# Strap-on walking assist robot

## Who and why
We run rehabilitation visits and build our own field equipment. Our clients have a weak or unsteady gait. They need a robot, worn over clothes, that helps both hips and both knees in their own rhythm. It assists the legs; it does not carry body weight.

## What it must do
- Torque at each hip and knee: 17 N m peak, 6 N m stride after stride.
- Joint speed without load: 300°/s.
- Hip from 20° back to 90° forward, knee from 5 to 100°, for walking, stairs and sitting.
- Fit hip-to-knee lengths from 380 to 450 mm, and let the thigh twist.
- Run a 45-minute session on one charge.
- With the power off, the wearer can still walk.
- One blow on a stop control removes drive power without relying on software.

## Limits
- Mass: 3.0 kg.
- Width: 500 mm at most, to sit between chair arms.
- Anything worn on the back: at most 75 mm deep, padding included.
- Supply: 21.6 V nominal, charged by our existing 25.2 V, 1 A chargers with 5.5 x 2.1 mm plugs.
- Use: indoors and on dry paths.

## Handling
- Waist, thigh and ankle closures tighten with one hand.
- Padding at the waist, thighs and ankles comes off for washing without tools.

## Making and cost
- 50 robots a year.
- Aim: 9,000 US dollars each in parts and labour, with no more than 5,000 dollars of tooling for the whole product.
- Our workshop is a small mechatronics shop with two assemblers. It has no press and no moulding machine.

The designer's answer:

## What 17 N m does to a leg

The wearer's bones carry her weight, so the robot only has to turn one limb against the next. I put the upper thigh cuff 155 mm below the hip axis. At peak torque it pushes with 17 / 0.155 = 110 N. The thigh's axis lies 82 mm inboard of the hub's face, so that force also twists the arm by 110 x 0.082 = 9 N m.

The belt sits 125 mm above the hip. It must return the 110 N and hold a moment of 17 + 110 x 0.125 = 31 N m. That moment, more than the force, shapes the belt.

## Motors at the joints, cloth between them

Motors on the back with pull cables would lighten the legs. On a 40 mm pulley radius, 17 N m needs 425 N in the cable. Half a turn of bends at a friction of 0.1 then loses 27%, and the loss changes with posture. I put a complete drive at each joint.

A rigid strut from hip to knee would need a length slide and a twist bearing. The bare tube alone, 440 mm of 25 x 1.5 mm aluminium, weighs about 130 g a leg. I use a fabric link instead, 56 mm wide, 1 mm thick and 180 mm long. It lies on hook tape inside both thigh cuffs. Its overlap is 40 mm a side at a thigh length of 440 mm and 30 mm at 460 mm. It also gives the twist, about 15° each way.

## One drive, used four times

The motor is a flat axial-gap type, 50 mm across and 86 g, with 0.185 N m rated and 0.42 N m peak. Driving directly, it would be 40 times too weak. A two-stage planetary gear has play at every reversal and needs a separate torque sensor. A size 14 strain wave gear has almost no play, and its flexspline can carry the strain gauges.

I hold the flexspline still, so that its gauge wires do not move, and take the output from the circular spline. The 50 to 1 set then gives 51.

- Speed: 3,000 / 51 x 6 = 353°/s. A 100 to 1 set would give 178°/s and miss the brief.
- Rated torque: 0.185 x 51 x 0.73 = 6.9 N m, which is also the gear's average rating.
- Peak torque: 0.42 x 51 x 0.79 = 16.9 N m, against 18 N m for the gear.

One crossed roller bearing, 50 x 61 x 5 mm, carries the output. The cuff force acts about 95 mm from it and tilts it with 10.5 N m. Its equivalent load is 110 + 2 x 10.5 / 0.0555 = 490 N, against 3.2 kN static. There is no brake, so nothing locks the joints with the power off.

## Knowing the angle without rubbing parts

A magnet in the rotor shaft gives the rotor's angle within one turn, which is 7.06° at the joint. The turns are counted from an index: a magnet in the output hub passes a Hall switch at 15° of hip or 20° of knee flexion. Homing on a stop would push a hip 30° back or bend it to 110°, which I rule out for these wearers. The price is that the drives stay off until every joint has passed its index once. A wearer who switches on while seated gets no help in her first rise, and the buyer has still to say whether that will do.

## Closed arms in printed nylon

An open channel with 1.6 mm walls and 60 mm of developed width would see 3 x 9,000 / (60 x 1.6²) = 176 MPa in twist, far too much for nylon. A closed section round about 300 mm², the smallest between hub and cuff, sees 9,000 / (2 x 300 x 1.6) = 9 MPa. So all arms are closed boxes, and the lower ones have a middle web.

The stop pin runs in a slot of the lower arm, 39.5 mm from the joint's axis, so peak torque presses it against the slot's end with 17 / 0.0395 = 430 N. Rubber across the whole slot would take that on 21 mm², at 20 MPa, and be crushed far beyond its 1.5 mm, and a knee would be forced past straight. So each buffer is only 2 mm wide and softens the touch of a swinging leg. The nylon shoulders on both sides of it catch the pin within 0.1° of the end of the range. They bear on 3.8 x 3.5 = 13.3 mm², at 32 MPa. The control, which isn't in the model yet, is to spare them: from 5° to 2° before a stop it must take the torque toward that stop down to zero. Whether the shoulders also stand a blow at full speed, should the control fail, is to be worked out and tested; if they don't, the slot needs metal ends.

There are ten different shapes among the plastic arms, covers and case parts. Spread over ten moulds, the tooling limit leaves 500 dollars each, which buys none. They are sintered in PA12, which makes hollow arms in one piece if the powder has a way out. All but the battery cradle are painted.

The housings are turned and milled from 6061-T6, with bearing seat and register cut in one chucking. The spacer disc and clamp ring, which hold the circular spline, are 7075-T6. Textiles, foam, rubber and thin sheet are cut on a laser, so they need no dies.

## A belt that holds a moment

Cloth alone would fold under 31 N m. A 1 mm aluminium bar, 52 mm wide and about 183 mm long, follows each flank inside the belt. Its curved ends lie 161 mm apart fore and aft, so the moment becomes about 31 / 0.161 = 190 N there. The cuffs have 1 mm ABS stiffeners under their screws.

Waist, thighs and ankles close with seven lace dials. A hook tab sets the size once, and the dial does the daily tightening. The belt, thigh and ankle pads hold by hook-and-loop.

## Power at the lower back

The chargers' 25.2 V fixes six lithium-ion cells in series. At 2 Ah they hold 43 Wh, which allows 58 W on average over 45 minutes. Four motors at rated torque draw 8.8 A, behind a 15 A fuse.

A single stack of boards and battery would be too deep. The power board lies flat over the case's height. Above it the battery sits beside the two smaller boards, which are stacked, under a lid at 45.5 mm.

The stop button has two contacts. One turns off the transistor that feeds the motor rail, and the other clears a latch that puts the motor bridges to sleep.

## Leads that survive a stride

Each joint has one 5 mm lead with three motor phases and a screened data and supply cable. It passes through a 10.4 mm tunnel in the arm, wide enough for its two plugs one after the other, and a slit bush closes over it. So a lead is finished and tested on the bench. The knee lead passes behind the hip in a free loop of 335 mm.

## Assembly and service

1. Bond the gauges to the flexspline. Build the motor, set its 0.5 mm air gap with shims, and add flexspline and wave generator.
2. Close the output bearing in the gear housing, clamp the circular spline, grease it, and insert the motor.
3. Bond the index board into the upper arm, drop in the stop pin, bolt the drive down, and bolt on the lower arm.
4. Screw the arms to the belt and cuffs, and join the knees by the links.
5. Fit the back case, lay the leads, and close the covers.

The caps and the battery door snap off for service.

## Check against the brief

- **Peak torque 17 N m:** not shown. The sum falls just short at 16.9 N m, and it hangs on the gear's efficiency, which is to be tested. The motor needs more peak torque in hand, within the gear's 18 N m.
- **6 N m stride after stride:** the drive gives 6.9 N m. The drums are closed, and a thermistor limits long effort, so duration is to be tested.
- **Speed:** met at the nominal 21.6 V, 353°/s; a nearly empty pack, below about 18.4 V, gives less than 300°/s.
- **Joint range:** met. The hip stops at -30 and 110°, the knee at 0 and 120°, with rubber contact 2° earlier. Past about 95° of hip flexion the thigh cuff presses on the belt.
- **Thigh length and twist:** met, 370 to 460 mm and about 15° each way. The knee lead's loop is tightest at the longest thigh with the hip fully bent; to be tested.
- **45 minutes:** to be tested. With all four motors at rated current the pack lasts 2 / 8.8 h, or 14 minutes, so a session's average must stay under the 58 W above. Otherwise the pack must grow, and the mass with it.
- **Walking with power off:** no brake, but the drag of gear and motor is to be tested.
- **Stop without software:** met, by two separate contacts.
- **Mass 3.0 kg:** missed. My estimate is 3.44 kg and 0.05 kg of wire. That is 0.49 kg over, more than the whole 0.27 kg battery, and stronger shank arms will add to it. Can the buyer accept a little over 3.5 kg?
- **Width:** met, 2 x (165 + 55) = 440 mm over the hip caps.
- **Back depth:** met, 66 mm from the belt pad's inner face to the door's grips.
- **Supply and charger:** met, 21.6 V with a matching socket.
- **Dry use:** met for the gear, which is sealed to hold its grease; the case is not made for rain.
- **One-hand closures:** dials at all seven; to be tested with weak hands.
- **Washing:** met, the pads peel off.
- **9,000 dollars:** not costed. **Tooling:** no moulds or dies are needed; fixtures are not costed.
- **Workshop:** not settled. The rotor disc is pressed onto its shaft with 0.03 mm of interference, so its supplier must join the two, or we need a screw-driven fixture. The hours of two assemblers for 50 robots a year are still to be worked out.

Weak spots, both still open. The model that follows still has the first, and nobody should wear the robot until it is changed:

- The shank arm is no handle. I estimate 61 MPa from 100 N sideways at its cuff, against 42 MPa across the printed layers. A helper's pull or a caught foot can load it like that, so it needs a deeper section, not just thicker walls, worked out to stay well below 42 MPa, at some cost in mass.
- How firmly the belt holds 31 N m on a soft waist needs trials with wearers. If it turns, the aluminium bars must reach further round.

design.py (build123d, millimetres) builds the pieces and their assembly, and ends with product, the parts list, where each made piece names the folder of its shop programs. Its other words: bodies: what moves as one, the first standing still; joins: how the copies of a body hold; joints: a tree, each at 0 in the pose drawn; stops: copies that meet at the end of a range; couples: gears, screws, belts and cables; cables: drawn only; order: each copy with the way it comes from, and how far; show: about six seconds of the product at work; stands: false if it is held, hung or bolted down; mounted: what a wall, door or bench holds; bends: pressed aside as the other moves; yearly: how many are made in a year; spec: the ratings, loads, sizes and flows of such a product; drives: what moves each axis; unit: two parts of one bought reducer or screw; harnesses: wires and cables with their ends, holds and runs, cut to length. Part 1 of 3:

FILE: design.py
"""Strap-on walking assist robot: four joint units on a fabric harness, with battery and amplifier at the lower back."""
import math

from build123d import *


# Skeleton. The wearer faces +x. In a joint unit z runs outward from the leg and y up along the upper arm.
RIGHT, LEFT = 1, -1
SIDES = (RIGHT, LEFT)
HIP_HEIGHT, HIP_HALF_SPAN, THIGH_LENGTH = 672, 165, 440
PELVIS_TILT = 8
HIP_POSE, KNEE_POSE = {RIGHT: 36, LEFT: -3}, {RIGHT: 53, LEFT: 12}
HIP_RANGE, KNEE_RANGE = (-30, 110), (0, 120)  # flexion from stop to stop
THIGH_TWIST, TWIST_RANGE = 10, (-15, 15)  # the fabric link lets the knee unit sit forward on the leg
BELT_AT, UPPER_CUFF_AT, LOWER_CUFF_AT, SHANK_STRAP_AT, ANKLE_CUFF_AT = 125, -155, 145, -62, -214

# Drum and cap
DRUM_D, CAP_D = 96, 85
HUB_D, HUB_T = 94, 5.5
RING_Z, COVER_Z, CAP_Z, CAP_EDGE_Z, CAP_TOP = 6.5, 15, 45, 53.5, 55
SHELL_T, COVER_T = 1.4, 1.2
SEAM_Y, FLANK_R = 68, 200
COVER_ROWS = [  # height, drum radius, centre and radius of the tail
    (COVER_Z, DRUM_D / 2, 64, 27), (20, 47.5, 57, 24.5), (25, 46.9, 45, 22.5), (30, 46.1, 32, 25), (35, 45.1, 21, 29.5), (40, 43.9, 12, 34), (CAP_Z, CAP_D / 2, 5, 38)]
COVER_MOUTH_D, COVER_LIP_T = 79, 3.5
CAP_HOOKS, HOOK_W, HOOK_T, BARB = 4, 10, 1.1, 0.7
BARB_SLOPE, BARB_LAND = 0.4, 0.3  # the barb's back slopes, so it catches under a thick lip too, and lets go when the cap is prised
CAP_SPIGOT_D, CAP_SPIGOT_L = COVER_MOUTH_D - 0.3, 3

# Arms: rows of y, half width, underside, shoulder, crest. The cuff's force acts at the limb's axis and twists an arm with up to 9.4 N m, so each is a closed box.
ARM_ROOT = (SEAM_Y, 26.7, RING_Z, COVER_Z, 24.4)
HIP_UPPER_ROWS = [ARM_ROOT, (84, 24, 0, 7.5, 18), (100, 22.5, -10, -2, 10), (116, 22, -11.8, -8, 2.5), (132, 22, -11.8, -10, -2.5), (147, 22, -11.8, -10.4, -6)]
KNEE_UPPER_ROWS = [ARM_ROOT, (84, 24, 5, 13.5, 20.8), (100, 22.5, 5.3, 12, 18.2), (116, 22, 7, 10.6, 16.4), (133, 22, 8.2, 10, 15), (149.5, 22, 8.2, 9.8, 14)]
HIP_LOWER_ROWS = [(-2, 44, 0.6, 4.6, 5.3), (-24, 39, -2.8, 4.2, 5.3), (-48, 31, -4.5, 3.4, 5.3), (-76, 25, -4.5, 3, 7.5), (-104, 23, -3.8, 2.4, 7.5), (-132, 22.5, -2.9, 0.6, 5.8),
                  (-159.5, 22, -2.9, -1.2, 3.2)]
SHANK_ROWS = [(0, 36, 0.6, 4, 5.3), (-25, 29, -3.6, 3.6, 5.2), (-50, 23.5, -7, 2.4, 4.6), (-75, 23, -7.5, 2.2, 4.6), (-120, 23, -6.5, 2, 5.6), (-160, 23, -8, -0.8, 3),
              (-195, 23, -11, -6.5, -1.8), (-217, 23, -11.8, -9, -3.5), (-239, 23, -11.8, -9.6, -3.8)]
ARM_WALL, ARM_WEB, POWDER_HOLE = 1.6, 1.2, 5
RIB_D, RIB_BLEND, TUNNEL_D, TUNNEL_RUN_OUT = 15, 3, 10.4, 3  # the lead's two small plugs pass through the tunnel
HIP_RIB, KNEE_RIB = ((SEAM_Y, 17.5), (145, -2.5)), ((SEAM_Y, 17.5), (149, 16.2))  # y, z at the drum and at the mouth
LOWER_RIB = ((-48, -2), (-159.5, 2.5))
TIE_Y, TIE_BRIDGE = 58, (3, 5)
TAIL_ROOM, TAIL_END, TAIL_WINDOW = (41, 19), 66.5, (TUNNEL_D + 1, 4)  # the tail's hollow, its far end, and the window in its roof there

# Cuff plates: place along the arm, height of the inner face, its radius, length, half angle, half angle of the barrel nuts
PLATE_T, PLATE_CORNER_R, NOTCH_W, NOTCH_DEPTH = 3.2, 4, 24, 22
THIGH_R, WAIST_R, ANKLE_R = 80, 110, 50
BELT_PLATE = (BELT_AT, -12, WAIST_R, 46, 22, 16)
UPPER_PLATE = (UPPER_CUFF_AT, -2, THIGH_R, 54, 31, 23)
LOWER_PLATE = (LOWER_CUFF_AT, 9, THIGH_R, 54, 31, 23)
ANKLE_PLATE = (ANKLE_CUFF_AT, -8, ANKLE_R, 52, 48, 37)
BARREL_D, BARREL_HOLE, BARREL_PITCH, BARREL_HEAD, BARREL_SEAT_H = 4, 4.2, 24, (7, 1.6), 0.15
BINDING_HEAD, BINDING_L = (9, 1.3), 5

# Strain wave gear, long hat type, size 14. The flexspline stands still and the circular spline is the output, so the 50 to 1 set gives 51.
FLEXSPLINE_TEETH, MOTOR_RPM = 100, 3000
RATIO = (FLEXSPLINE_TEETH + 2) // 2
RATED_TORQUE, PEAK_TORQUE = 6.9, 17  # the gear passes 73 and 79% of the motor's torque
GEAR_D, GEAR_PCD, GEAR_SCREWS, PITCH_D = 70, 64, 6, 35.6
REGISTER_PLAY = 0.01  # H7/h6, turned in one chucking with the bearing seats
REGISTER_D = GEAR_D - REGISTER_PLAY
SPLINE_D, SPLINE_Z, SPLINE_T = 50, 9, 6
SPLINE_TOP = SPLINE_Z + SPLINE_T
OUTPUT_PCD, OUTPUT_SCREWS, KEEPER_ANGLE = 44, 8, 22.5
DOWEL_D, DOWEL_L, DOWEL_Z = 2.5, 12, 7
HAT_L, HAT_FLANGE_T, HAT_BORE, HAT_WALL = 23.5, 2.5, 56, 0.4
HAT_TOP = SPLINE_Z + HAT_L
HAT_Z = HAT_TOP - HAT_FLANGE_T
WAVE_Z, WAVE_TOP, WAVE_HUB_D, OLDHAM_D = 11.3, 20.5, 14, 19
BAFFLE_Z, BAFFLE_T, BAFFLE_D, BAFFLE_GAP = 27, 4, 34.8, 0.4
GAUGES, GAUGE_R, GAUGE_LEAD_R, GAUGE_LEAD_ANGLE = 3, 21, 31, 270
M3_CLEAR, M2_CLEAR, WASHER = 3.4, 2.4, (9, 3.2, 0.8)

# Output bearing and what holds it
ROLLER_OD, ROLLER_GAP, ROLLER_Z, ROLLER_W = 61, (54.4, 56.6), 11, 5
ROLLER_TOP = ROLLER_Z + ROLLER_W
SHIM_T = 0.2  # the inner ring's shim is picked from 0.15 to 0.35 to nip the measured ring by 0.02 to 0.04
RETAINER_Z, RETAINER_TOP, RETAINER_PCD, RETAINER_SCREWS, RETAINER_ANGLE = 8, 10, 65.5, 6, 30
HOUSING_Z, HOUSING_BORE = RETAINER_TOP + 0.15, 57  # the retainer stays clear of the housing, so it presses the narrowest outer ring too
NECK_D, NECK_Z, NECK_TOP, NECK_FOOT_D = 59.4, 18, 25.5, 63
RIM_SLOT_R, RIM_SLOT_HALF, RIM_SLOT_W, RIM_SLOT_ANGLES = 32.4, 21, 3, range(30, 360, 360 // GEAR_SCREWS)
MOUNT_D, MOUNT_T, MOUNT_PCD, MOUNT_SCREWS = 88, 2, 79, 6
SEAL_OD = 59
SCALLOP_R, SCALLOP_HALF, SCALLOP_W, SCALLOP_ANGLES = 40.5, 13, 10, (90, 210, 270, 330)
SPACER_D, SPACER_Z, SPACER_FLOOR, SPACER_RECESS_D, PILOT_D, PILOT_Z = 54, 6.5, 7.5, 36.5, 20, 4.5
PILOT_BORE, PILOT_FLOOR = 17, PILOT_Z + 1
SPLINE_SEAT_D = SPLINE_D + 0.03  # H7 once anodised
CLAMP_T, CLAMP_BORE, CLAMP_LIP_TOP = 4.5, 37.5, 18
O_RING_CORD, O_RING_DEPTH, SMALL_O_RING, LARGE_O_RING = 1, 0.8, 36.8, 57.3
SLEEVE_D, SLEEVE_L = 4.5, 4
INSERT_D, INSERT_L = 4, 5
RETAINER_TAP, BOARD_TAP, SHAFT_TAP = (3.7, 4.4), (3.7, 4.4), (6, 7)  # depth of thread and of drill

# Stops. An arm has only the two holes of its own joint, one for each side; the pin's collar is shut in between arm and drive.
STOP_PIN_D, STOP_PIN_Z, STOP_COLLAR_D, STOP_COLLAR_T, STOP_SLOT_W, STOP_SLOT_Z = 6, 2, 8, 1, 6.5, 1.5
HIP_STOPS, KNEE_STOPS = {side: 90 + side * sum(HIP_RANGE) / 2 for side in SIDES}, {side: 90 - side * sum(KNEE_RANGE) / 2 for side in SIDES}
STOP_ANGLES = [*HIP_STOPS.values(), *KNEE_STOPS.values()]
BUFFER, BUFFER_SQUEEZE = (2, 5, 4), 1.5  # the pin meets the rubber 2 degrees before the range ends
STOP_DRAWN_IN = 0.2  # the slot's round ends are drawn in, so that their solid shoulders beside the rubber catch the pin where the range ends

# Joint angle: the rotor's turns, 7 degrees apart, are counted from an index, where a magnet in the hub passes under a Hall switch in the ring without touching.
INDEX_R, INDEX_ANGLE = MOUNT_PCD / 2, 270
HIP_INDEX, KNEE_INDEX = 15, 20  # flexion at the index: every stride passes it, and so does standing up
HIP_MARKS, KNEE_MARKS = {side: INDEX_ANGLE - side * HIP_INDEX for side in SIDES}, {side: INDEX_ANGLE + side * KNEE_INDEX for side in SIDES}
MARK_D, MARK_T, MARK_SEAT_D, MARK_SEAT_DEPTH, MARK_LEAD_IN, MARK_POST_D = 5, 2, 5.2, 2.2, 0.3, 9
POCKET_R, POCKET_HALF, POCKET_W, POCKET_Z = 41.3, 18.5, 8.6, 9.8  # the ring's pockets; the lowest one locates the index board
INDEX_BOARD_T, INDEX_BOARD_PLAY, INDEX_WINDOW = 0.8, 0.25, (9, 4.5)

# Axial-gap motor
STATOR_D, STATOR_BORE, STATOR_Z, YOKE_Z, STATOR_TOP, COILS = 50, 26, 38.5, 45, 47, 12
MAGNET_D, MAGNET_BORE, MAGNET_T, POLES = 47, 28, 2, 10
DISC_D, DISC_Z, DISC_TOP, DISH_D, DISH_Z, DISH_T, DISC_HUB_D = MAGNET_D + 0.6, 33.8, 36, 21, 33.5, 1.2, 10  # 2.2 mm behind the magnets carry half a pole's 41 uWb at 1.6 T
SHAFT_D, DISC_SEAT_D, DISC_SEAT_L, COLLAR_D, SHAFT_TOP, SHAFT_FLAT = 6, 7, 6, 8.5, 46.5, 2.6
FLAT_TOP = WAVE_TOP + 0.5
BALL_OD, BALL_W, BALL_Z = 15, 5, 34.5
BALL_TOP, BALL_SEAT = BALL_Z + 2 * BALL_W, BALL_OD - 0.01
CIRCLIP_GROOVE, CIRCLIP_T = (5.7, 0.8), 0.7
MOTOR_D, MOTOR_TOP, MOTOR_FLANGE_TOP, LIP_D, LIP_Z = 52.5, 48.5, 35.5, 72.5, 27.5
BOSS_D, BOSS_BORE, BOSS_NOSE_D, BOSS_STEP_Z = 24, BALL_OD - 2, 18.5, 43.5
PHASE_PINS, THERMISTOR_PINS = (135, 165, 195), (75, 105)
TERMINAL_R, TERMINAL_ANGLES = 23, PHASE_PINS + THERMISTOR_PINS
COVER_SCREWS, COVER_SCREW_ANGLE, LUG_T = 3, 90, 2.5
TARGET_D, TARGET_T, TARGET_Z = 4, 2, 45
SENSOR_Z, SENSOR_D, SENSOR_T, SENSOR_SCREW_R, SENSOR_SCREW_ANGLES = 49.5, 52, 1, 9.75, (30, 150, 270)
EAR_R, SOCKET_R, EARS = 36.5, 31.3, [(0, 14), (180, 18), (240, 11), (300, 11)]  # the sockets hang beside the motor under four ears: angle and width

# Turned sections: diameter, height and, where there is one, the chamfer
GEAR_HOUSING = [(ROLLER_OD, HOUSING_Z, 0.3), (REGISTER_D, HOUSING_Z, 0.3), (REGISTER_D, COVER_Z), (MOUNT_D, COVER_Z, 0.3), (MOUNT_D, COVER_Z + MOUNT_T), (NECK_FOOT_D, COVER_Z + MOUNT_T),
                (NECK_FOOT_D, NECK_Z), (NECK_D, NECK_Z), (NECK_D, NECK_TOP), (REGISTER_D, NECK_TOP), (REGISTER_D, HAT_Z, 0.3), (LARGE_O_RING + 2.3, HAT_Z),
                (LARGE_O_RING + 2.3, HAT_Z - O_RING_DEPTH), (HOUSING_BORE, HAT_Z - O_RING_DEPTH), (HOUSING_BORE, ROLLER_TOP), (ROLLER_OD, ROLLER_TOP)]
RETAINER = [(SEAL_OD, RETAINER_Z, 0.3), (GEAR_D, RETAINER_Z, 0.3), (GEAR_D, RETAINER_TOP, 0.3), (ROLLER_OD - 0.04, RETAINER_TOP), (ROLLER_OD - 0.04, ROLLER_Z, 0.3),
            (HOUSING_BORE, ROLLER_Z), (HOUSING_BORE, RETAINER_TOP), (SEAL_OD, RETAINER_TOP)]
SPACER_DISC = [(0, PILOT_Z), (PILOT_D, PILOT_Z, 0.5), (PILOT_D, SPACER_Z), (SPACER_D, SPACER_Z, 0.3), (SPACER_D, ROLLER_Z, 0.4), (SPLINE_SEAT_D, ROLLER_Z, 0.3), (SPLINE_SEAT_D, SPLINE_Z),
               (SMALL_O_RING + 2.3, SPLINE_Z), (SMALL_O_RING + 2.3, SPLINE_Z - O_RING_DEPTH), (SPACER_RECESS_D, SPLINE_Z - O_RING_DEPTH), (SPACER_RECESS_D, SPACER_FLOOR),
               (PILOT_BORE, SPACER_FLOOR), (PILOT_BORE, PILOT_FLOOR), (0, PILOT_FLOOR)]
CLAMP_RING = [(CLAMP_BORE, SPLINE_TOP, 0.3), (SPLINE_D - 0.04, SPLINE_TOP, 0.3), (SPLINE_D - 0.04, ROLLER_TOP + SHIM_T), (SPACER_D, ROLLER_TOP + SHIM_T, 0.3), (SPACER_D, CLAMP_LIP_TOP, 0.3),
              (SPLINE_D, CLAMP_LIP_TOP), (SPLINE_D, SPLINE_TOP + CLAMP_T, 0.3), (CLAMP_BORE, SPLINE_TOP + CLAMP_T, 0.5)]
MOTOR_HOUSING = [(GEAR_D, LIP_Z, 0.3), (LIP_D, LIP_Z, 0.3), (LIP_D, MOTOR_FLANGE_TOP, 0.5), (MOTOR_D, MOTOR_FLANGE_TOP), (MOTOR_D, MOTOR_TOP, 0.5), (BOSS_D, MOTOR_TOP), (BOSS_D, SENSOR_Z),
                 (BOSS_BORE, SENSOR_Z), (BOSS_BORE, BALL_TOP), (BALL_SEAT, BALL_TOP), (BALL_SEAT, BALL_Z - 0.5, 0.3), (HAT_BORE + 3, BALL_Z - 0.5), (HAT_BORE + 3, HAT_TOP), (GEAR_D, HAT_TOP)]
ROTOR_DISC = [(DISC_SEAT_D, WAVE_TOP), (DISC_HUB_D, WAVE_TOP, 0.3), (DISC_HUB_D, DISH_Z - DISH_T), (DISH_D + 2 * DISH_T, DISH_Z - DISH_T, 0.5), (DISH_D + 2 * DISH_T, DISC_Z), (DISC_D, DISC_Z, 0.3),
              (DISC_D, DISC_TOP, 0.3), (MAGNET_BORE - 1, DISC_TOP), (MAGNET_BORE - 1, DISC_Z + DISH_T), (DISH_D, DISC_Z + DISH_T, 0.3), (DISH_D, DISH_Z), (DISC_SEAT_D, DISH_Z)]
ROTOR_SHAFT = [(0, WAVE_Z + 0.2), (SHAFT_D - 0.01, WAVE_Z + 0.2, 0.3), (SHAFT_D - 0.01, DISH_Z - DISC_SEAT_L), (DISC_SEAT_D + 0.03, DISH_Z - DISC_SEAT_L, 0.3), (DISC_SEAT_D + 0.03, DISH_Z),
               (COLLAR_D, DISH_Z), (COLLAR_D, BALL_Z - SHIM_T), (SHAFT_D, BALL_Z - SHIM_T), (SHAFT_D, SHAFT_TOP, 0.3), (0, SHAFT_TOP)]
STOP_PIN = [(0, STOP_PIN_Z), (STOP_PIN_D, STOP_PIN_Z, 0.3), (STOP_PIN_D, COVER_Z - STOP_COLLAR_T), (STOP_COLLAR_D, COVER_Z - STOP_COLLAR_T), (STOP_COLLAR_D, COVER_Z), (STOP_PIN_D - 0.02, COVER_Z),
            (STOP_PIN_D - 0.02, COVER_Z + MOUNT_T + 0.5, 0.5), (0, COVER_Z + MOUNT_T + 0.5)]

# Textiles. A girth is rows of: the way a straight stretch faces, its distance from the middle, the radius of the bend after it.
CLOTH_T, WEBBING_T, WEBBING_W = 1.5, 1.5, 25
BELT_W, CORE_T, BELT_PAD_T = 60, 1, 8
T_BAR_W, T_BAR_WINDOW = 52, 32
TAPE_T, TAPE_W = 0.5, 14  # hook tape; the straps, links and cuff pads are faced with loop cloth
WAIST_CENTRE = HIP_HALF_SPAN + BELT_PLATE[1] - WAIST_R
WAIST_FLANK = WAIST_R + WAIST_CENTRE * math.sin(math.radians(65))
CHEST_FACING, CHEST_OUT, BACK_OUT = 38, 150, 84
WAIST = [(0, 148, 110), (CHEST_FACING, CHEST_OUT, 60), (65, WAIST_FLANK, WAIST_R), (115, WAIST_FLANK, 48), (180, BACK_OUT, 48), (245, WAIST_FLANK, WAIST_R), (295, WAIST_FLANK, 60),
         (360 - CHEST_FACING, CHEST_OUT, 110)]
RIBS = [(0, 142, 80), (CHEST_FACING, CHEST_OUT, 60), (90, 140, 85), (180, BACK_OUT, 85), (270, 140, 60), (360 - CHEST_FACING, CHEST_OUT, 80)]
RIB_STRAP_AT = 200
UPPER_THIGH = [(45, THIGH_R, 76), (90, 84, 60), (135, 89, 60), (180, 78, 68), (270, 88, 78), (315, THIGH_R, THIGH_R)]
LOWER_THIGH = [(45, THIGH_R, 52), (90, 84, 56), (135, 78, 56), (180, 60, 64), (270, 76, 56), (315, THIGH_R, THIGH_R)]
ANKLE = [(52, ANKLE_R, 44), (140, 46, 40), (220, 48, 41), (308, ANKLE_R, ANKLE_R)]
CALF = [(0, 60, 8), (50, 58.5, 40), (90, 58, 46), (180, 54, 50), (270, 58, 50), (310, 58.5, 8)]
STRAP_SEAT_Z = 4.3
THIGH_STRAP_W, ANKLE_CUFF_W, FLAP_W = 56, 50, 48
STIFFENER_W, STIFFENER_T, CUFF_PAD_T = 40, 1, 4
CUFF_GRIP = round(BARREL_SEAT_H + PLATE_T + CLOTH_T + STIFFENER_T)  # the flat head bears with its rim on the hollow stiffener
# The link lies on hook tape inside both thigh cuffs: it overlaps each by 30 at a thigh length of 460, and runs on under the arms at 370.
LINK_W, LINK_T, LINK_L = 56, 1, THIGH_LENGTH + UPPER_CUFF_AT - LOWER_CUFF_AT + STIFFENER_W
SLEEVE_LENGTH, SLEEVE_DROP = 50, 1
PANEL_W, PANEL_T, PANEL_BOTTOM, PANEL_KNEE, PANEL_UPPER, PANEL_LEAN = 140, 1, 60, 240, 110, -4
PAD_W, PAD_TIP_W, PAD_T, PAD_BEND_R, PAD_END_AT = 75, 66, 2, 42, 268
WEBBING_ALONG, KEEPER_ALONG = 10, 8
DIAL_D, DIAL_H = 22, 9
LACE_D, LACE_LIFT, GUIDE_R = 0.8, 2.9, 10

# Back case: x to the wearer's right, y up, z backward
CASE_AT, CASE_W, CASE_H, CASE_R, CASE_SPLIT, CASE_DEPTH, CASE_WALL = 125, 184, 140, 9, 35, 45.5, 1.5
BACK_PLATE = (136, 104, 1.5)
BACK_PLATE_WINDOW = (100, 70)
CASE_FIXINGS = [(x, y) for x in (-56, 56) for y in (-42, 42)]
LID_POSTS = [(x, y) for x in (-85, 85) for y in (-52, 24)]
BOARD_T, BOARD_Z, STANDOFF_L = 1.6, 8, 11
TIER = BOARD_T + STANDOFF_L
POWER_BOARD, UPPER_BOARD = (100, 120), (76, 52)
STACK_Y, BATTERY_Y, POST_PITCH = -34, 29, (66, 42)
POSTS = [(i * POST_PITCH[0] / 2, j * POST_PITCH[1] / 2) for i in (-1, 1) for j in (-1, 1)]
STACK_POSTS, CRADLE_POSTS = [(x, y + STACK_Y) for x, y in POSTS], [(x, y + BATTERY_Y) for x, y in POSTS]
PIN_PITCH, HEADER_H, SOCKET_H = 2.54, 2.5, 8.5
SERVO_BUS_PINS, GAIT_BUS_PINS = (13, 2), (1, 8)
SERVO_BUS_AT, GAIT_BUS_AT = [(0, end * POST_PITCH[1] / 2) for end in (1, -1)], [(-POST_PITCH[0] / 2, 0)]
POWER_BUS_AT = [(x, y + STACK_Y) for x, y in SERVO_BUS_AT]
BATTERY, CRADLE_T, HATCH = (112, 68, 19.4), 2.2, (152, 72)
BATTERY_PAD, BATTERY_STRAP_W, BATTERY_STRAP_T = (12, 56, 1), 20, 1
BATTERY_SEAT = CRADLE_T + 0.7 * BATTERY_PAD[2]
CATCH_W, CATCH_T, CATCH_DEPTH, CATCH_GAP, GRIP_H, GRIP_LIP = 18, 1.8, 16, 1.6, 6.5, 1.5
DOOR_PLAY, DOOR_RIB_H = 0.2, 3
BATTERY_SOCKET_Y = -18
HIP_LEAD_Y, KNEE_LEAD_Y, LEAD_Z = 6, -32, 12
SWITCH_X, SWITCH_Z, STOP_WALL = 71, 22, 4
LEAD_D, BUSH_D, BUSH_L, BUSH_COLLAR = 5, TUNNEL_D, 6, (12.4, 2)
BUSH_NECK, BUSH_BARB_D, BUSH_SQUEEZE = 4, BUSH_D + 1.2, 0.4
LEAD_SLOT_W, JACK_D = 5.6, 8
CLIP_T, CLIP_W, CLIP_REACH, CLIP_HOLE = 1.2, 10, 10.5, 4.4
ARM_CLIP_AT = (24, 58)
TAPPING_PILOT = 2.3

ON_FLOOR = (Align.CENTER, Align.CENTER, Align.MIN)
HANGING = (Align.CENTER, Align.CENTER, Align.MAX)
HERE, FLIP, UP, DOWN = Location(), Rot(180, 0, 0), (0, 0, 1), (0, 0, -1)
TAP_DRILL = {2: 1.6, 2.5: 2.05, 3: 2.5}


def polar(r, angle, z=0):
    return (r * math.cos(math.radians(angle)), r * math.sin(math.radians(angle)), z)


def circle_of(pcd, count, z=0, first=0):
    return [polar(pcd / 2, first + 360 * k / count, z) for k in range(count)]


def chamfered(section):
    """The corners of a turned section as (radius, height); a chamfered corner gives two."""
    points = [Vector(row[0] / 2, row[1]) for row in section]
    corners = []
    for k, (row, point) in enumerate(zip(section, points)):
        cut = [point + (other - point).normalized() * row[2] for other in (points[k - 1], points[(k + 1) % len(points)])] if len(row) > 2 else [point]
        corners.append([(p.X, p.Y) for p in cut])
    return corners


def half_section(section):
    with BuildSketch(Plane.XZ, mode=Mode.PRIVATE) as sketch:
        with BuildLine():
            Polyline([p for corner in chamfered(section) for p in corner], close=True)
        make_face()
    return sketch.sketch


def annulus(outer, inner, z=0):
    with BuildSketch(Plane.XY.offset(z), mode=Mode.PRIVATE) as sketch:
        Circle(outer / 2)
        Circle(inner / 2, mode=Mode.SUBTRACT)
    return sketch.sketch


def arc_slots(radius, half_angle, wide, z, angles):
    with BuildSketch(Plane.XY.offset(z), mode=Mode.PRIVATE) as sketch:
        for angle in angles:
            SlotArc(Edge.make_circle(radius, start_angle=angle - half_angle, end_angle=angle + half_angle), wide)
    return sketch.sketch


def tapped(d, depths, align=HANGING):
    for size, depth in zip((d, TAP_DRILL[d]), depths):
        Cylinder(size / 2, depth, align=align, mode=Mode.SUBTRACT)


def teardrop(z, drum_r, tail_y, tail_r):
    """The drum's circle, drawn out to a tail by two hollow flanks."""
    y = ((FLANK_R + drum_r) ** 2 - (FLANK_R + tail_r) ** 2 + tail_y**2) / (2 * tail_y)
    centre, tail = Vector(math.sqrt((FLANK_R + drum_r) ** 2 - y**2), y), Vector(0, tail_y)
    a, b = centre.normalized() * drum_r, tail + (centre - tail).normalized() * tail_r
    with BuildSketch(Plane.XY.offset(z), mode=Mode.PRIVATE) as sketch:
        with BuildLine():
            ThreePointArc((-a.X, a.Y), (0, -drum_r), a)
            RadiusArc(a, b, FLANK_R)
            ThreePointArc(b, (0, tail_y + tail_r), (-b.X, b.Y))
            RadiusArc((-b.X, b.Y), (-a.X, a.Y), FLANK_R)
        make_face()
    return sketch.sketch


def arm_section(y, half, under, shoulder, crest, rib=None):
    """A crowned section; a rib stands out of its crest and runs into it by two hollow blends."""
    rise = shoulder + (crest - shoulder) * 4 / 3
    with BuildSketch(Plane.XZ.offset(-y), mode=Mode.PRIVATE) as sketch:
        with BuildLine():
            Polyline((-half, shoulder), (-half, under), (half, under), (half, shoulder))
            if rib:
                (y0, z0), (y1, z1) = rib
                r = RIB_D / 2
                proud = max(z0 + (z1 - z0) * (y - y0) / (y1 - y0) + r - crest, 0.15)
                turn = math.acos(1 - 0.5 * proud / r)
                x, z = r * math.sin(turn), crest + proud / 2
                corner = x + proud / 2 / math.tan(turn)
                foot = corner + RIB_BLEND
                ThreePointArc((x, z), (0, crest + proud), (-x, z))
                for s in SIDES:
                    Bezier((s * x, z), (s * corner, crest), (s * foot, crest))
                    Bezier((s * foot, crest), (s * (foot + half) * 0.47, crest), (s * 0.93 * half, (shoulder + rise) / 2), (s * half, shoulder))
            else:
                Bezier((half, shoulder), (0.85 * half, rise), (-0.85 * half, rise), (-half, shoulder))
        make_face()
    return sketch.sketch


def arm_room(rows, start, end, plate):
    """The hollow of an arm between two values of y; it keeps a wall over the strap as well."""
    with BuildPart(mode=Mode.PRIVATE) as room:
        loft([arm_section(y, half - ARM_WALL, under + ARM_WALL, max(shoulder - 1.2, under + ARM_WALL + 0.2), crest - ARM_WALL) for y, half, under, shoulder, crest in rows])
        with Locations((0, (start + end) / 2)):
            Box(HUB_D / 2 + 8, abs(end - start), 80, mode=Mode.INTERSECT)
        add(limb_room(plate, ARM_WALL), mode=Mode.SUBTRACT)
    return room.part


def rib_mouth(rib):
    """The end of an arm's rib; z points out of it."""
    (y0, z0), (y1, z1) = rib
    return Plane((0, y1, z1), (1, 0, 0), (0, y1 - y0, z1 - z0))


def limb_axis(plate):
    """The axis of a cuff plate's curve, in the joint's frame."""
    return Pos(0, plate[0], plate[1] - plate[2])


def barrel_seats(plate):
    return [limb_axis(plate) * Rot(0, side * plate[5], 0) * Pos(0, row * BARREL_PITCH / 2, plate[2] + PLATE_T + BARREL_SEAT_H) for side in (-1, 1) for row in (1, -1)]


def cuff_plate(plate, notch=0):
    y, z, radius, length, half_angle, _ = plate
    with BuildPart(mode=Mode.PRIVATE) as wings:
        with BuildSketch(Plane(limb_axis(plate) * Rot(0, -90 - half_angle, 0))):
            with Locations((radius + PLATE_T / 2, 0)):
                Rectangle(PLATE_T, length)
        revolve(axis=Axis((0, 0, z - radius), (0, 1, 0)), revolution_arc=2 * half_angle)
        fillet(wings.edges().filter_by(lambda e: abs(e.length - PLATE_T) < 0.01), PLATE_CORNER_R)
        fillet(wings.faces().sort_by(SortBy.AREA)[-1].edges(), 1.2)
        with Locations(barrel_seats(plate)):  # flat seats for the nuts' heads
            Cylinder(BARREL_HEAD[0] / 2 + 0.5, PLATE_T / 2, align=HANGING)
        if notch:
            with Locations((0, y + notch * length / 2, z)):
                Box(NOTCH_W, 2 * NOTCH_DEPTH, 20, mode=Mode.SUBTRACT)
    return wings.part


def limb_room(plate, wall=0):
    """The room of the strap under a cuff plate."""
    half = BELT_W / 2 + 1 + wall
    return Solid.make_cylinder(plate[2] - 0.02 + wall, 2 * half, Plane(limb_axis(plate) * Rot(90, 0, 0) * Pos(0, 0, -half)))


def buffer_seats(limits):
    """The two ends of a hub's stop slot; y points away from the pin."""
    half = (limits[1] - limits[0]) / 2
    return [Rot(0, 0, 90 + end * half) * Pos(MOUNT_PCD / 2, end * ((STOP_PIN_D + BUFFER[1]) / 2 - BUFFER_SQUEEZE), STOP_SLOT_Z) * Rot(0, 0, 90 - 90 * end) for end in (1, -1)]


def mark_seat(angle):
    """The floor of an index magnet's seat in a hub."""
    return polar(INDEX_R, angle, HUB_T - MARK_SEAT_DEPTH)


def bend_after(girth, k, lift):
    (a, p, radius), (b, q, _) = girth[k % len(girth)], girth[(k + 1) % len(girth)]
    a, b, p, q = math.radians(a), math.radians(b), p + lift, q + lift
    return ((p * math.sin(b) - q * math.sin(a)) / math.sin(b - a), (q * math.cos(a) - p * math.cos(b)) / math.sin(b - a), radius + lift)


def touching(girth, *facings):
    """The girth with a straight stretch of no length at each facing that lies in one of its bends."""
    for facing in {facing % 360 for facing in facings} - {row[0] for row in girth}:
        k = sum(row[0] < facing for row in girth) - 1
        radius = girth[k][2]
        girth = sorted([*girth, (facing, Vector(bend_after(girth, k, -radius)).dot(Vector(polar(1, facing))) + radius, radius)])
    return girth


def stretch(girth, facing):
    return [row[0] for row in girth].index(facing % 360) + facing // 360 * len(girth)


def spot(girth, facing, along=0, lift=0, z=0):
    """A place on a straight stretch of a girth, from its middle: x along the strap, z outward."""
    girth = touching(girth, facing)
    k = stretch(girth, facing)
    before, after = bend_after(girth, k - 1, 0), bend_after(girth, k, 0)
    leads = [bend[2] * abs(math.tan(math.radians(girth[j % len(girth)][0] - facing) / 2)) for bend, j in ((before, k - 1), (after, k + 1))]
    plane = Plane((Vector(before[:2]) + Vector(after[:2])) / 2, polar(1, facing + 90), polar(1, facing))
    return Location(plane) * Pos(along + (leads[0] - leads[1]) / 2, z, lift)


def wrapped(girth, first, last, lift):
    """Corners (x, y, radius) of a layer that follows a girth between two spots."""
    girth = touching(girth, first[0], last[0])
    ends = [tuple(spot(girth, *end, lift).position)[:2] for end in (first, last)]
    return [ends[0], *(bend_after(girth, k, lift) for k in range(stretch(girth, first[0]), stretch(girth, last[0]))), ends[1]]


def bowed(radius, width):
    """Corners of a tape that lies across the thigh, with 3 mm of each edge left straight."""
    angle = math.degrees((width / 2 - 3) / radius)
    x, y, _ = Vector(polar(radius, angle)) + Vector(polar(3, angle + 90))
    return [(x, -y), (radius / math.cos(math.radians(angle)), 0, radius), (x, y)]


def barrel_holes(plate, lift, facing=0, centre=0):
    return [Pos(polar(centre, facing)) * Rot(0, 0, facing + side * plate[5]) * Pos(plate[2] + lift, 0, row * BARREL_PITCH / 2) * Rot(0, 90, 0) for side in (-1, 1) for row in (-1, 1)]


def band(corners, thick, wide, end_r=0, holes=(), hole_d=BARREL_HOLE, windows=()):
    """A strap whose middle line runs through the corners; its width lies along z."""
    with BuildPart() as strap:
        with BuildLine() as middle:
            FilletPolyline(*[c[:2] for c in corners], radius=[c[2] for c in corners[1:-1]])
        with BuildSketch(Plane(corners[0], (0, 0, 1), Vector(corners[1][:2]) - Vector(corners[0]))):
            Rectangle(wide, thick)
        sweep(path=middle.wire())
        if end_r:
            fillet([e for e in strap.edges() for end in (corners[0], corners[-1]) if math.dist(tuple(e.center())[:2], end) < 0.01], end_r)
        if holes:
            with Locations(*holes):
                Cylinder(hole_d / 2, thick + 2, mode=Mode.SUBTRACT)
        if windows:
            with Locations(*windows):
                Cylinder(T_BAR_WINDOW / 2, thick + 8, mode=Mode.SUBTRACT)
    return strap.part


def patch(long, wide, thick, corner_r=1):
    with BuildPart() as flat:
        with BuildSketch():
            RectangleRounded(long, wide, corner_r)
        extrude(amount=thick)
    return flat.part


def pad_stations(side):
    """Cross lines (plane, width) of a shoulder pad: one at each end, five through each bend."""
    chest = spot(WAIST, -side * CHEST_FACING, -side * WEBBING_ALONG, -PAD_T / 2)
    rows = [((PANEL_TOP * Pos(side * 36, -30, PAD_T / 2)).position, PAD_TIP_W, Plane(PANEL_TOP).z_dir),
            ((PANEL_TOP * Pos(side * 58, 45, PAD_T / 2)).position, PAD_W, Vector(-0.7, 0, 0.7)),
            *((Vector(x, -side * y, z), PAD_W, Vector(u, -side * v, w)) for (x, y, z), (u, v, w) in SHOULDER),
            ((chest * Pos(0, CHEST_BEND_AT)).position, PAD_W, Plane(chest).z_dir),
            ((chest * Pos(0, PAD_END_AT)).position, PAD_TIP_W, None)]
    ways = [(b[0] - a[0]).normalized() for a, b in zip(rows, rows[1:])]
    faces = [(row[2] - way * row[2].dot(way)).normalized() for row, way in zip(rows, ways)]
    groups = [[(Plane(rows[0][0], faces[0].cross(ways[0]), ways[0]), PAD_TIP_W)]]
    for k, (point, wide, _) in enumerate(rows[1:-1]):
        axis, angle = faces[k].cross(faces[k + 1]).normalized(), faces[k].get_angle(faces[k + 1])
        centre = point - (faces[k] + faces[k + 1]).normalized() * (PAD_BEND_R / math.cos(math.radians(angle / 2)))
        lead = PAD_BEND_R * math.tan(math.radians(angle / 2))
        skews = [math.asin(way.dot(axis)) for way in ways[k:k + 2]]
        groups.append([])
        for f in (0, 0.25, 0.5, 0.75, 1):
            face = faces[k].rotate(Axis((0, 0, 0), axis), f * angle)
            shift = lead * (f * math.tan(skews[1]) - (1 - f) * math.tan(skews[0]))
            groups[-1].append((Plane(centre + face * PAD_BEND_R + axis * shift, axis, axis.cross(face)), wide * ((1 - f) / math.cos(skews[0]) + f / math.cos(skews[1]))))
    return [*groups, [(Plane(rows[-1][0], faces[-1].cross(ways[-1]), ways[-1]), PAD_TIP_W)]]


# Course of the textiles. The harness lies in the pelvis's frame; in a cuff x points at the plate and y forward.
PANEL_X = -BACK_OUT - PANEL_T / 2
PANEL_TOP = Pos(PANEL_X, 0, PANEL_KNEE) * Rot(0, -PANEL_LEAN, 0) * Location(Plane((-PANEL_T / 2, 0, PANEL_UPPER), (0, -1, 0), (-1, 0, 0)))
SHOULDER = [((-43, 82, 446), (0.1, 0.12, 1)), ((20, 102, 439), (0.7, 0.4, 0.5))]  # corner, and the way the pad faces after it
CHEST_BEND_AT = 302
BUCKLE_X, BUCKLE_BAR_Y = RIBS[0][1] + 2.8, 22.9
BELT_LIFT, CORE_LIFT, BELT_PAD_LIFT = -CLOTH_T / 2, -CLOTH_T - CORE_T / 2, -CLOTH_T - CORE_T - 2 * TAPE_T - BELT_PAD_T / 2
STIFFENER_LIFT = -CLOTH_T - STIFFENER_T / 2
TAPE_LIFT = -CLOTH_T - STIFFENER_T - TAPE_T / 2
BELT_HOLES = {lift: [barrel_holes(BELT_PLATE, lift, facing, WAIST_CENTRE) for facing in (90, 270)] for lift in (BELT_LIFT, CORE_LIFT, TAPE_LIFT, BELT_PAD_LIFT)}
CUFF_PAD_LIFT = TAPE_LIFT - (TAPE_T + CUFF_PAD_T) / 2
LINK_R = THIGH_R + TAPE_LIFT - TAPE_T / 2
HEAD_HOLE = BINDING_HEAD[0] + 1
# A strap parts under its dial. The flap that carries the dial is sewn to one end, and a hook tab is pressed on anywhere along the other, which sets the size.
# The dial's lace runs round a guide on that tab and draws the two 20 mm closer. Girth, then the spots of dial and guide:
CLOSURES = {"Belt": (WAIST, (0, -8), (-17, 0)), "Upper thigh": (UPPER_THIGH, (90, -4), (125, 3)), "Lower thigh": (LOWER_THIGH, (90, -4), (129, 3)), "Ankle": (ANKLE, (140, 3), (200, 3))}


def buckle_loop(side):
    """The rib strap's end, turned back round a bar of the buckle."""
    inner, y = RIBS[0][1] - WEBBING_T / 2, side * (BUCKLE_BAR_Y - 3.3)
    outer = 2 * BUCKLE_X - inner
    return [(outer, side * (BUCKLE_BAR_Y + 16)), (outer, y, 2.5), (inner, y, 2.5)]


def battery_loop():
    """The strap round pack and cradle, with its ends lapped on top."""
    side, bottom, top = (BATTERY[1] + BATTERY_STRAP_T) / 2, -BATTERY_STRAP_T / 2, BATTERY_SEAT + BATTERY[2] + BATTERY_STRAP_T / 2
    lap = top + BATTERY_STRAP_T + 0.1
    return [(25, top), (-side, top, 2), (-side, bottom, 1.5), (side, bottom, 1.5), (side, lap, 2), (-25, lap)]


BANDS = {
    "Battery strap": dict(corners=battery_loop(), thick=BATTERY_STRAP_T, wide=BATTERY_STRAP_W, end_r=4),
    "Waist belt": dict(corners=wrapped(WAIST, (0, 1), (360, 0), BELT_LIFT), thick=CLOTH_T, wide=BELT_W, holes=sum(BELT_HOLES[BELT_LIFT], [])),
    "T-bar": dict(corners=wrapped(WAIST, (65, -18), (160, 3), CORE_LIFT), thick=CORE_T, wide=T_BAR_W, end_r=2.5, holes=BELT_HOLES[CORE_LIFT][0],
                  windows=[spot(WAIST, *place, CORE_LIFT) for place in ((65, 8), (90, 0), (132, 0))]),
    "Belt core": dict(corners=wrapped(WAIST, (168, -3), (180, -1), CORE_LIFT), thick=CORE_T, wide=STIFFENER_W, end_r=2.5),
    "Belt tape": dict(corners=wrapped(WAIST, (65, -18), (160, 3), TAPE_LIFT), thick=TAPE_T, wide=STIFFENER_W, holes=BELT_HOLES[TAPE_LIFT][0], hole_d=HEAD_HOLE),
    "Loop tape": dict(corners=wrapped(WAIST, (65, -18), (160, 3), TAPE_LIFT - TAPE_T), thick=TAPE_T, wide=TAPE_W),
    "Belt pad": dict(corners=wrapped(WAIST, (CHEST_FACING, -10), (360 - CHEST_FACING, 10), BELT_PAD_LIFT), thick=BELT_PAD_T, wide=BELT_W - 4, end_r=10,
                     holes=sum(BELT_HOLES[BELT_PAD_LIFT], []), hole_d=HEAD_HOLE),
    "Belt flap": dict(corners=wrapped(WAIST, (-3, -4), (0, 85), CLOTH_T / 2), thick=CLOTH_T, wide=FLAP_W, end_r=3.5),
    "Belt tab": dict(corners=wrapped(WAIST, (-CHEST_FACING, 3), (-17, 3), CLOTH_T / 2), thick=CLOTH_T, wide=FLAP_W, end_r=2.5),
    "Rib strap": dict(corners=[*buckle_loop(1), *wrapped(RIBS, (0, 0), (360, 0), -WEBBING_T / 2)[1:-1], *buckle_loop(-1)[::-1]], thick=WEBBING_T, wide=WEBBING_W),
    "Rib strap tail": dict(corners=[(0, WEBBING_T / 2), (45, WEBBING_T / 2, 60), (90, 8)], thick=WEBBING_T, wide=WEBBING_W),
    "Pull loop": dict(corners=[(0, WEBBING_T / 2), (42, WEBBING_T / 2, 8), (42, 20, 8), (22, 20, 14), (2, 3.2)], thick=WEBBING_T, wide=WEBBING_W),
    "Back panel": dict(corners=[(PANEL_X, PANEL_BOTTOM), (PANEL_X, PANEL_KNEE, 100), tuple(Vector(PANEL_X, PANEL_KNEE) + Vector(polar(PANEL_UPPER, 90 + PANEL_LEAN)))[:2]],
                       thick=PANEL_T, wide=PANEL_W, end_r=12, hole_d=8,
                       holes=[Pos(PANEL_X, CASE_AT + y, x) * Rot(0, 90, 0) for x, y in CASE_FIXINGS]),
    "Upper thigh strap": dict(corners=wrapped(UPPER_THIGH, (90, 1), (450, -1), -CLOTH_T / 2), thick=CLOTH_T, wide=THIGH_STRAP_W, holes=barrel_holes(UPPER_PLATE, -CLOTH_T / 2)),
    "Lower thigh strap": dict(corners=wrapped(LOWER_THIGH, (90, 1), (450, -1), -CLOTH_T / 2), thick=CLOTH_T, wide=THIGH_STRAP_W, holes=barrel_holes(LOWER_PLATE, -CLOTH_T / 2)),
    "Upper thigh flap": dict(corners=wrapped(UPPER_THIGH, (45, -3), (94, 3), CLOTH_T / 2), thick=CLOTH_T, wide=THIGH_STRAP_W - 2, end_r=2.5),
    "Lower thigh flap": dict(corners=wrapped(LOWER_THIGH, (45, -3), (96, 3), CLOTH_T / 2), thick=CLOTH_T, wide=THIGH_STRAP_W - 2, end_r=2.5),
    "Upper thigh tab": dict(corners=wrapped(UPPER_THIGH, (119, -3), (152, 3), CLOTH_T / 2), thick=CLOTH_T, wide=FLAP_W, end_r=2.5),
    "Lower thigh tab": dict(corners=wrapped(LOWER_THIGH, (122, -3), (157, 3), CLOTH_T / 2), thick=CLOTH_T, wide=FLAP_W, end_r=2.5),
    "Cuff stiffener": dict(corners=bowed(THIGH_R + STIFFENER_LIFT, 120), thick=STIFFENER_T, wide=STIFFENER_W, end_r=2.5, holes=barrel_holes(UPPER_PLATE, STIFFENER_LIFT)),
    "Thigh pad": dict(corners=bowed(THIGH_R + CUFF_PAD_LIFT, 116), thick=CUFF_PAD_T, wide=THIGH_STRAP_W - 4, end_r=2.5, holes=barrel_holes(UPPER_PLATE, CUFF_PAD_LIFT), hole_d=HEAD_HOLE),
    "Link tab": dict(corners=bowed(THIGH_R + TAPE_LIFT, 112), thick=TAPE_T, wide=STIFFENER_W, end_r=2, holes=barrel_holes(UPPER_PLATE, TAPE_LIFT), hole_d=HEAD_HOLE),
    "Fabric link": dict(corners=bowed(LINK_R - LINK_T / 2, LINK_W), thick=LINK_T, wide=LINK_L, end_r=2),
    "Cable sleeve": dict(corners=[(-0.4, -12), (0.45, -3.1, 1.5), (5.8, -3.1, 2.5), (5.8, 3.1, 2.5), (0.45, 3.1, 1.5), (-0.4, 12)], thick=1, wide=SLEEVE_LENGTH),
    "Shank strap": dict(corners=wrapped(CALF, (180, 1), (540, -1), WEBBING_T / 2), thick=WEBBING_T, wide=WEBBING_W),
    "Shank flap": dict(corners=wrapped(CALF, (180, -9), (270, 16), 1.5 * WEBBING_T), thick=WEBBING_T, wide=WEBBING_W, end_r=5),
    "Ankle cuff": dict(corners=wrapped(ANKLE, (140, 1), (500, -1), -CLOTH_T / 2), thick=CLOTH_T, wide=ANKLE_CUFF_W, holes=barrel_holes(ANKLE_PLATE, -CLOTH_T / 2)),
    "Ankle flap": dict(corners=wrapped(ANKLE, (105, -3), (157, 3), CLOTH_T / 2), thick=CLOTH_T, wide=FLAP_W, end_r=2.5),
    "Ankle tab": dict(corners=wrapped(ANKLE, (192, -3), (220, 6), CLOTH_T / 2), thick=CLOTH_T, wide=FLAP_W, end_r=2.5),
    "Ankle tape": dict(corners=bowed(ANKLE_R + TAPE_LIFT, 78), thick=TAPE_T, wide=TAPE_W),
    "Ankle stiffener": dict(corners=bowed(ANKLE_R + STIFFENER_LIFT, 84), thick=STIFFENER_T, wide=STIFFENER_W, end_r=2.5, holes=barrel_holes(ANKLE_PLATE, STIFFENER_LIFT)),
    "Ankle pad": dict(corners=bowed(ANKLE_R + CUFF_PAD_LIFT, 80), thick=CUFF_PAD_T, wide=ANKLE_CUFF_W - 4, end_r=2.5, holes=barrel_holes(ANKLE_PLATE, CUFF_PAD_LIFT), hole_d=HEAD_HOLE),
}
WEBBING_L = PAD_END_AT - BELT_AT + 20
PATCHES = {"Shoulder webbing": (WEBBING_W, WEBBING_L, WEBBING_T), "Pad band": (PAD_TIP_W, 15, WEBBING_T), "Belt keeper": (15, BELT_W, WEBBING_T), "Pull strap": (WEBBING_W, 120, WEBBING_T, 6),
           "Battery pad": BATTERY_PAD, "Stop buffer": (*BUFFER, 0.5)}

def make_cap():
    with BuildPart() as cap:
        with BuildSketch(Plane.XZ):
            for wall, mode in ((0, Mode.ADD), (SHELL_T, Mode.SUBTRACT)):
                with BuildSketch(mode=mode) as dome:
                    with BuildLine():
                        Polyline((0, CAP_TOP - wall), (0, CAP_Z), (CAP_D / 2 - wall, CAP_Z), (CAP_D / 2 - wall, CAP_EDGE_Z - wall))
                        TangentArc((0, CAP_TOP - wall), (CAP_D / 2 - wall, CAP_EDGE_Z - wall), tangent=(1, 0))
                    make_face()
                    fillet(dome.vertices().group_by(Axis.X)[-1].sort_by(Axis.Y)[-1], 3.5 - wall)
        revolve(axis=Axis.Z)
        # a spigot that takes knocks from the side, snap hooks in its gaps, and a nick to prise the cap off
        bore = CAP_SPIGOT_D - 2 * HOOK_T
        with BuildPart():
            revolve(half_section([(bore, CAP_Z - CAP_SPIGOT_L), (CAP_SPIGOT_D, CAP_Z - CAP_SPIGOT_L, 0.4), (CAP_SPIGOT_D, CAP_Z), (CAP_D - SHELL_T, CAP_Z), (CAP_D - SHELL_T, CAP_Z + SHELL_T),
                                  (bore, CAP_Z + SHELL_T)]), Axis.Z)
            with Locations((0, 0, CAP_Z)), PolarLocations(bore / 2, CAP_HOOKS, 180 / CAP_HOOKS):
                Box(12, HOOK_W + 2, 12, mode=Mode.SUBTRACT)
        stem, catch, tip = COVER_MOUTH_D - 0.2, CAP_Z - COVER_LIP_T, COVER_MOUTH_D + 2 * (BARB - 0.1)
        hook = half_section([(stem - 2 * HOOK_T, CAP_EDGE_Z - 1), (stem, CAP_EDGE_Z - 1), (stem, catch), (tip, catch - BARB_SLOPE), (tip, catch - BARB_SLOPE - BARB_LAND),
                             (stem - 0.4, catch - 2.4), (stem - 2 * HOOK_T, catch - 2.4)])
        span = math.degrees(2 * HOOK_W / stem)
        for k in range(CAP_HOOKS):
            revolve(hook.rotate(Axis.Z, (k + 0.5) * 360 / CAP_HOOKS - span / 2), Axis.Z, span)
        with Locations((0, -CAP_D / 2, CAP_Z)):
            Box(6, 2, 1.6, mode=Mode.SUBTRACT)
    return cap.part


def make_drum_cover():
    with BuildPart() as cover:
        loft([teardrop(*row) for row in COVER_ROWS])
        with BuildPart(mode=Mode.SUBTRACT):
            loft([teardrop(z - 1.2, drum_r - COVER_T, tail_y, tail_r - COVER_T) for z, drum_r, tail_y, tail_r in COVER_ROWS])
            split(bisect_by=Plane.XY.offset(CAP_Z - COVER_LIP_T), keep=Keep.BOTTOM)
            with BuildSketch(Plane.XY.offset(MOTOR_FLANGE_TOP)):  # lugs on the motor's flange
                with PolarLocations(GEAR_PCD / 2 + 11.5, COVER_SCREWS, COVER_SCREW_ANGLE):
                    RectangleRounded(30, 10, 3)
            extrude(amount=LUG_T, mode=Mode.SUBTRACT)
        split(bisect_by=Plane.XZ.offset(0.3 - SEAM_Y))
        with Locations((0, 0, CAP_Z + 1)):
            Cylinder(COVER_MOUTH_D / 2, COVER_LIP_T + 2, align=HANGING, mode=Mode.SUBTRACT)
            Cone(COVER_MOUTH_D / 2 - 0.5, COVER_MOUTH_D / 2 + 1.6, 2.1, align=HANGING, mode=Mode.SUBTRACT)
        with Locations(circle_of(GEAR_PCD, COVER_SCREWS, MOTOR_FLANGE_TOP, COVER_SCREW_ANGLE)):
            Cylinder(1.45, 3 * LUG_T, mode=Mode.SUBTRACT)
    return cover.part


def upper_arm(rows, rib, plate, notch, stops):
    """The ring that takes the drive, the hollow arm with the lead's rib, and the cuff plate."""
    mouth = rib_mouth(rib)
    with BuildPart() as arm:
        loft([arm_section(*row, rib) for row in rows])
        add(limb_room(plate), mode=Mode.SUBTRACT)
        add(arm_room(rows, SEAM_Y + ARM_WALL, rows[3][0] + 4, plate), mode=Mode.SUBTRACT)
        add(cuff_plate(plate, notch))
        with BuildPart() as ring:
            extrude(teardrop(*COVER_ROWS[0]), COVER_Z - RING_Z, dir=(0, 0, -1))
            fillet(ring.edges().group_by(Axis.Z)[0], 0.6)
            split(bisect_by=Plane.XZ.offset(-SEAM_Y))
            # seat of the drive, groove for the lower arm's rim, pockets and inserts
            revolve(half_section([(0, RING_Z), (GEAR_D + 0.4, RING_Z), (GEAR_D + 0.4, COVER_Z - 0.6), (GEAR_D + 1.6, COVER_Z), (0, COVER_Z)]), Axis.Z, mode=Mode.SUBTRACT)
            extrude(annulus(HUB_D - 2, HUB_D - 7, RING_Z), 2, mode=Mode.SUBTRACT)
            extrude(arc_slots(POCKET_R, POCKET_HALF, POCKET_W, COVER_Z, SCALLOP_ANGLES), COVER_Z - POCKET_Z, dir=DOWN, mode=Mode.SUBTRACT)
            with Locations(circle_of(MOUNT_PCD, MOUNT_SCREWS, COVER_Z)):
                Cylinder(INSERT_D / 2, INSERT_L + 1.5, align=HANGING, mode=Mode.SUBTRACT)
            # the closed tail; its roof has a bridge for the lead's tie and a square-edged window where the tunnel comes out
            with BuildSketch(Plane.XY.offset(RING_Z + ARM_WALL)):
                with Locations((0, TAIL_END - TAIL_ROOM[1] / 2)):
                    RectangleRounded(*TAIL_ROOM, 4)
            extrude(amount=COVER_Z - RING_Z - 2 * ARM_WALL, mode=Mode.SUBTRACT)
            with Locations((0, TIE_Y, COVER_Z)), GridLocations(TIE_BRIDGE[0] + POWDER_HOLE, 0, 2, 1):
                Box(POWDER_HOLE, TIE_BRIDGE[1], 3 * ARM_WALL, mode=Mode.SUBTRACT)
            with Locations((0, TAIL_END - TAIL_WINDOW[1] / 2, COVER_Z)):
                Box(*TAIL_WINDOW, 3 * ARM_WALL, mode=Mode.SUBTRACT)
            # the window for the Hall switch, the stop pin's seats, and the clip's holes
            with Locations(polar(INDEX_R, INDEX_ANGLE, RING_Z)):
                Box(*INDEX_WINDOW, 10, mode=Mode.SUBTRACT)
            for angle in stops.values():
                with Locations(Rot(0, 0, angle) * Pos(MOUNT_PCD / 2, 0, COVER_Z)):
                    Hole(STOP_PIN_D / 2 + 0.05)
                    with Locations((-1, 0)):
                        Box(STOP_COLLAR_D + 2.4, STOP_COLLAR_D + 0.2, 2 * STOP_COLLAR_T, mode=Mode.SUBTRACT)
            with Locations([(side * ARM_CLIP_AT[0], ARM_CLIP_AT[1], RING_Z) for side in SIDES]):
                Cylinder(TAPPING_PILOT / 2, 7.5, align=ON_FLOOR, mode=Mode.SUBTRACT)
        with Locations(mouth.offset(TUNNEL_RUN_OUT)):
            Cylinder(TUNNEL_D / 2, math.dist(*rib) + 2 * TUNNEL_RUN_OUT, rotation=(0, 0, -90), align=HANGING, mode=Mode.SUBTRACT)
        with Locations(mouth.offset(0.3 - BUSH_NECK)):  # groove for the bush's barb
            Cylinder(BUSH_BARB_D / 2 + 0.05, BUSH_L - BUSH_NECK + 0.3, align=HANGING, mode=Mode.SUBTRACT)
        with Locations(mouth.offset(0.2)):  # seat of the bush's collar
            Cylinder(BUSH_COLLAR[0] / 2 + 0.1, 6, rotation=(0, 0, -90), align=ON_FLOOR, mode=Mode.SUBTRACT)
        with Locations(barrel_seats(plate)):
            Cylinder(BARREL_HOLE / 2, 3 * PLATE_T, mode=Mode.SUBTRACT)
    return arm.part


def make_hip_upper_arm():
    return upper_arm(HIP_UPPER_ROWS, HIP_RIB, BELT_PLATE, 0, HIP_STOPS)


def make_knee_upper_arm():
    return upper_arm(KNEE_UPPER_ROWS, KNEE_RIB, LOWER_PLATE, 1, KNEE_STOPS)


def lower_arm(rows, plate, limits, marks, notch=0, rib=None):
    """The bolted hub with its stop slot, the hollow arm, whose belly runs on under the hub to the bolts, and the cuff plate."""
    start, end = -OUTPUT_PCD / 2 - 8, plate[0] + BELT_W / 2 + 3
    with BuildPart() as arm:
        loft([arm_section(*row, rib) for row in rows])
        add(limb_room(plate), mode=Mode.SUBTRACT)
        add(cuff_plate(plate, notch))
        with Locations((0, 0, 1)):
            Cylinder(HUB_D / 2 - 2, 20, align=ON_FLOOR, mode=Mode.SUBTRACT)
        revolve(half_section([(0, 0), (HUB_D, 0, 1.2), (HUB_D, HUB_T), (HUB_D - 3.2, HUB_T), (HUB_D - 3.2, RING_Z + 1.2), (HUB_D - 5.8, RING_Z + 1.2), (HUB_D - 5.8, HUB_T),
                              (SPACER_D - 1, HUB_T), (SPACER_D - 1, SPACER_Z), (0, SPACER_Z)]), Axis.Z)
        with Locations((0, 0, SPACER_Z)):
            CounterSinkHole(PILOT_D / 2 + 0.15, PILOT_D / 2 + 0.75, counter_sink_angle=90)
        with BuildPart(mode=Mode.SUBTRACT):  # the hollow, with a web along its middle and a hole toward the leg at each end for the powder
            add(arm_room(rows, start, end, plate))
            with Locations((0, (start + end) / 2)):
                Box(ARM_WEB, start - end - 3 * POWDER_HOLE, 60, mode=Mode.SUBTRACT)
            with Locations([mark_seat(angle) for angle in marks.values()]):
                Cylinder(MARK_POST_D / 2, 60, mode=Mode.SUBTRACT)
            with Locations((0, start - 3.5, 0), (0, end + 3.5, plate[1] + 3)):
                Cylinder(POWDER_HOLE / 2, 20, align=HANGING)
        # the stop pin's slot with a seat for a buffer at each end, then the pockets
        for radius, half, wide, angles in ((MOUNT_PCD / 2, (limits[1] - limits[0]) / 2 - math.degrees(2 * STOP_DRAWN_IN / MOUNT_PCD), STOP_SLOT_W, [90]), (30.7, 29, 8, (52, 128)), (35, 5, 16, (189, 351))):
            extrude(arc_slots(radius, half, wide, STOP_SLOT_Z, angles), HUB_T - STOP_SLOT_Z, dir=UP, mode=Mode.SUBTRACT)
        extrude(annulus(OUTPUT_PCD - 9, PILOT_D + 4, STOP_SLOT_Z), SPACER_Z, mode=Mode.SUBTRACT)
        with Locations([seat * Pos(0, BUFFER[1] / 2) for seat in buffer_seats(limits)]):
            Box(BUFFER[0] + 0.2, BUFFER[1] + STOP_PIN_D / 2, HUB_T - STOP_SLOT_Z, align=(Align.CENTER, Align.MAX, Align.MIN), mode=Mode.SUBTRACT)
        with Locations([polar(INDEX_R, angle, HUB_T) for angle in marks.values()]):  # the index magnet's seats, one for each side
            Cylinder(MARK_SEAT_D / 2, MARK_SEAT_DEPTH, align=HANGING, mode=Mode.SUBTRACT)
            Cone(MARK_SEAT_D / 2, MARK_SEAT_D / 2 + MARK_LEAD_IN, MARK_LEAD_IN, align=HANGING, mode=Mode.SUBTRACT)
        with Locations(circle_of(OUTPUT_PCD, OUTPUT_SCREWS, SPACER_Z - SLEEVE_L)):
            Hole((SLEEVE_D - 0.1) / 2)
            Cylinder(3.2, 12, align=HANGING, mode=Mode.SUBTRACT)
        with Locations(barrel_seats(plate)):
            Cylinder(BARREL_HOLE / 2, 3 * PLATE_T, mode=Mode.SUBTRACT)
    return arm.part


def make_hip_lower_arm():
    return lower_arm(HIP_LOWER_ROWS, UPPER_PLATE, HIP_RANGE, HIP_MARKS, notch=-1, rib=LOWER_RIB)


def make_shank_arm():
    return lower_arm(SHANK_ROWS, ANKLE_PLATE, KNEE_RANGE, KNEE_MARKS)


def make_right_shoulder_pad():
    groups = pad_stations(RIGHT)
    sections = [[Face.make_rect(wide, PAD_T, plane) for plane, wide in group] for group in groups]
    with BuildPart() as pad:
        for before, after in zip(sections, sections[1:]):
            loft([before[-1], after[0]], ruled=True)
            if len(after) > 1:
                loft(after)
        with BuildSketch(Plane(Location(groups[-1][0][0]) * Rot(90, 0, 0))):
            Circle(PAD_TIP_W / 2)
            Rectangle(PAD_TIP_W, PAD_TIP_W, align=(Align.CENTER, Align.MAX), mode=Mode.SUBTRACT)
        extrude(amount=PAD_T / 2, both=True)
    return pad.part


def make_left_shoulder_pad():
    with BuildPart() as pad:
        mirror(make_right_shoulder_pad(), Plane.XZ)
    return pad.part


def make_waist_belt():
    return band(**BANDS["Waist belt"])


def make_belt_core():
    return band(**BANDS["Belt core"])


def make_t_bar():
    return band(**BANDS["T-bar"])


def make_belt_tape():
    return band(**BANDS["Belt tape"])
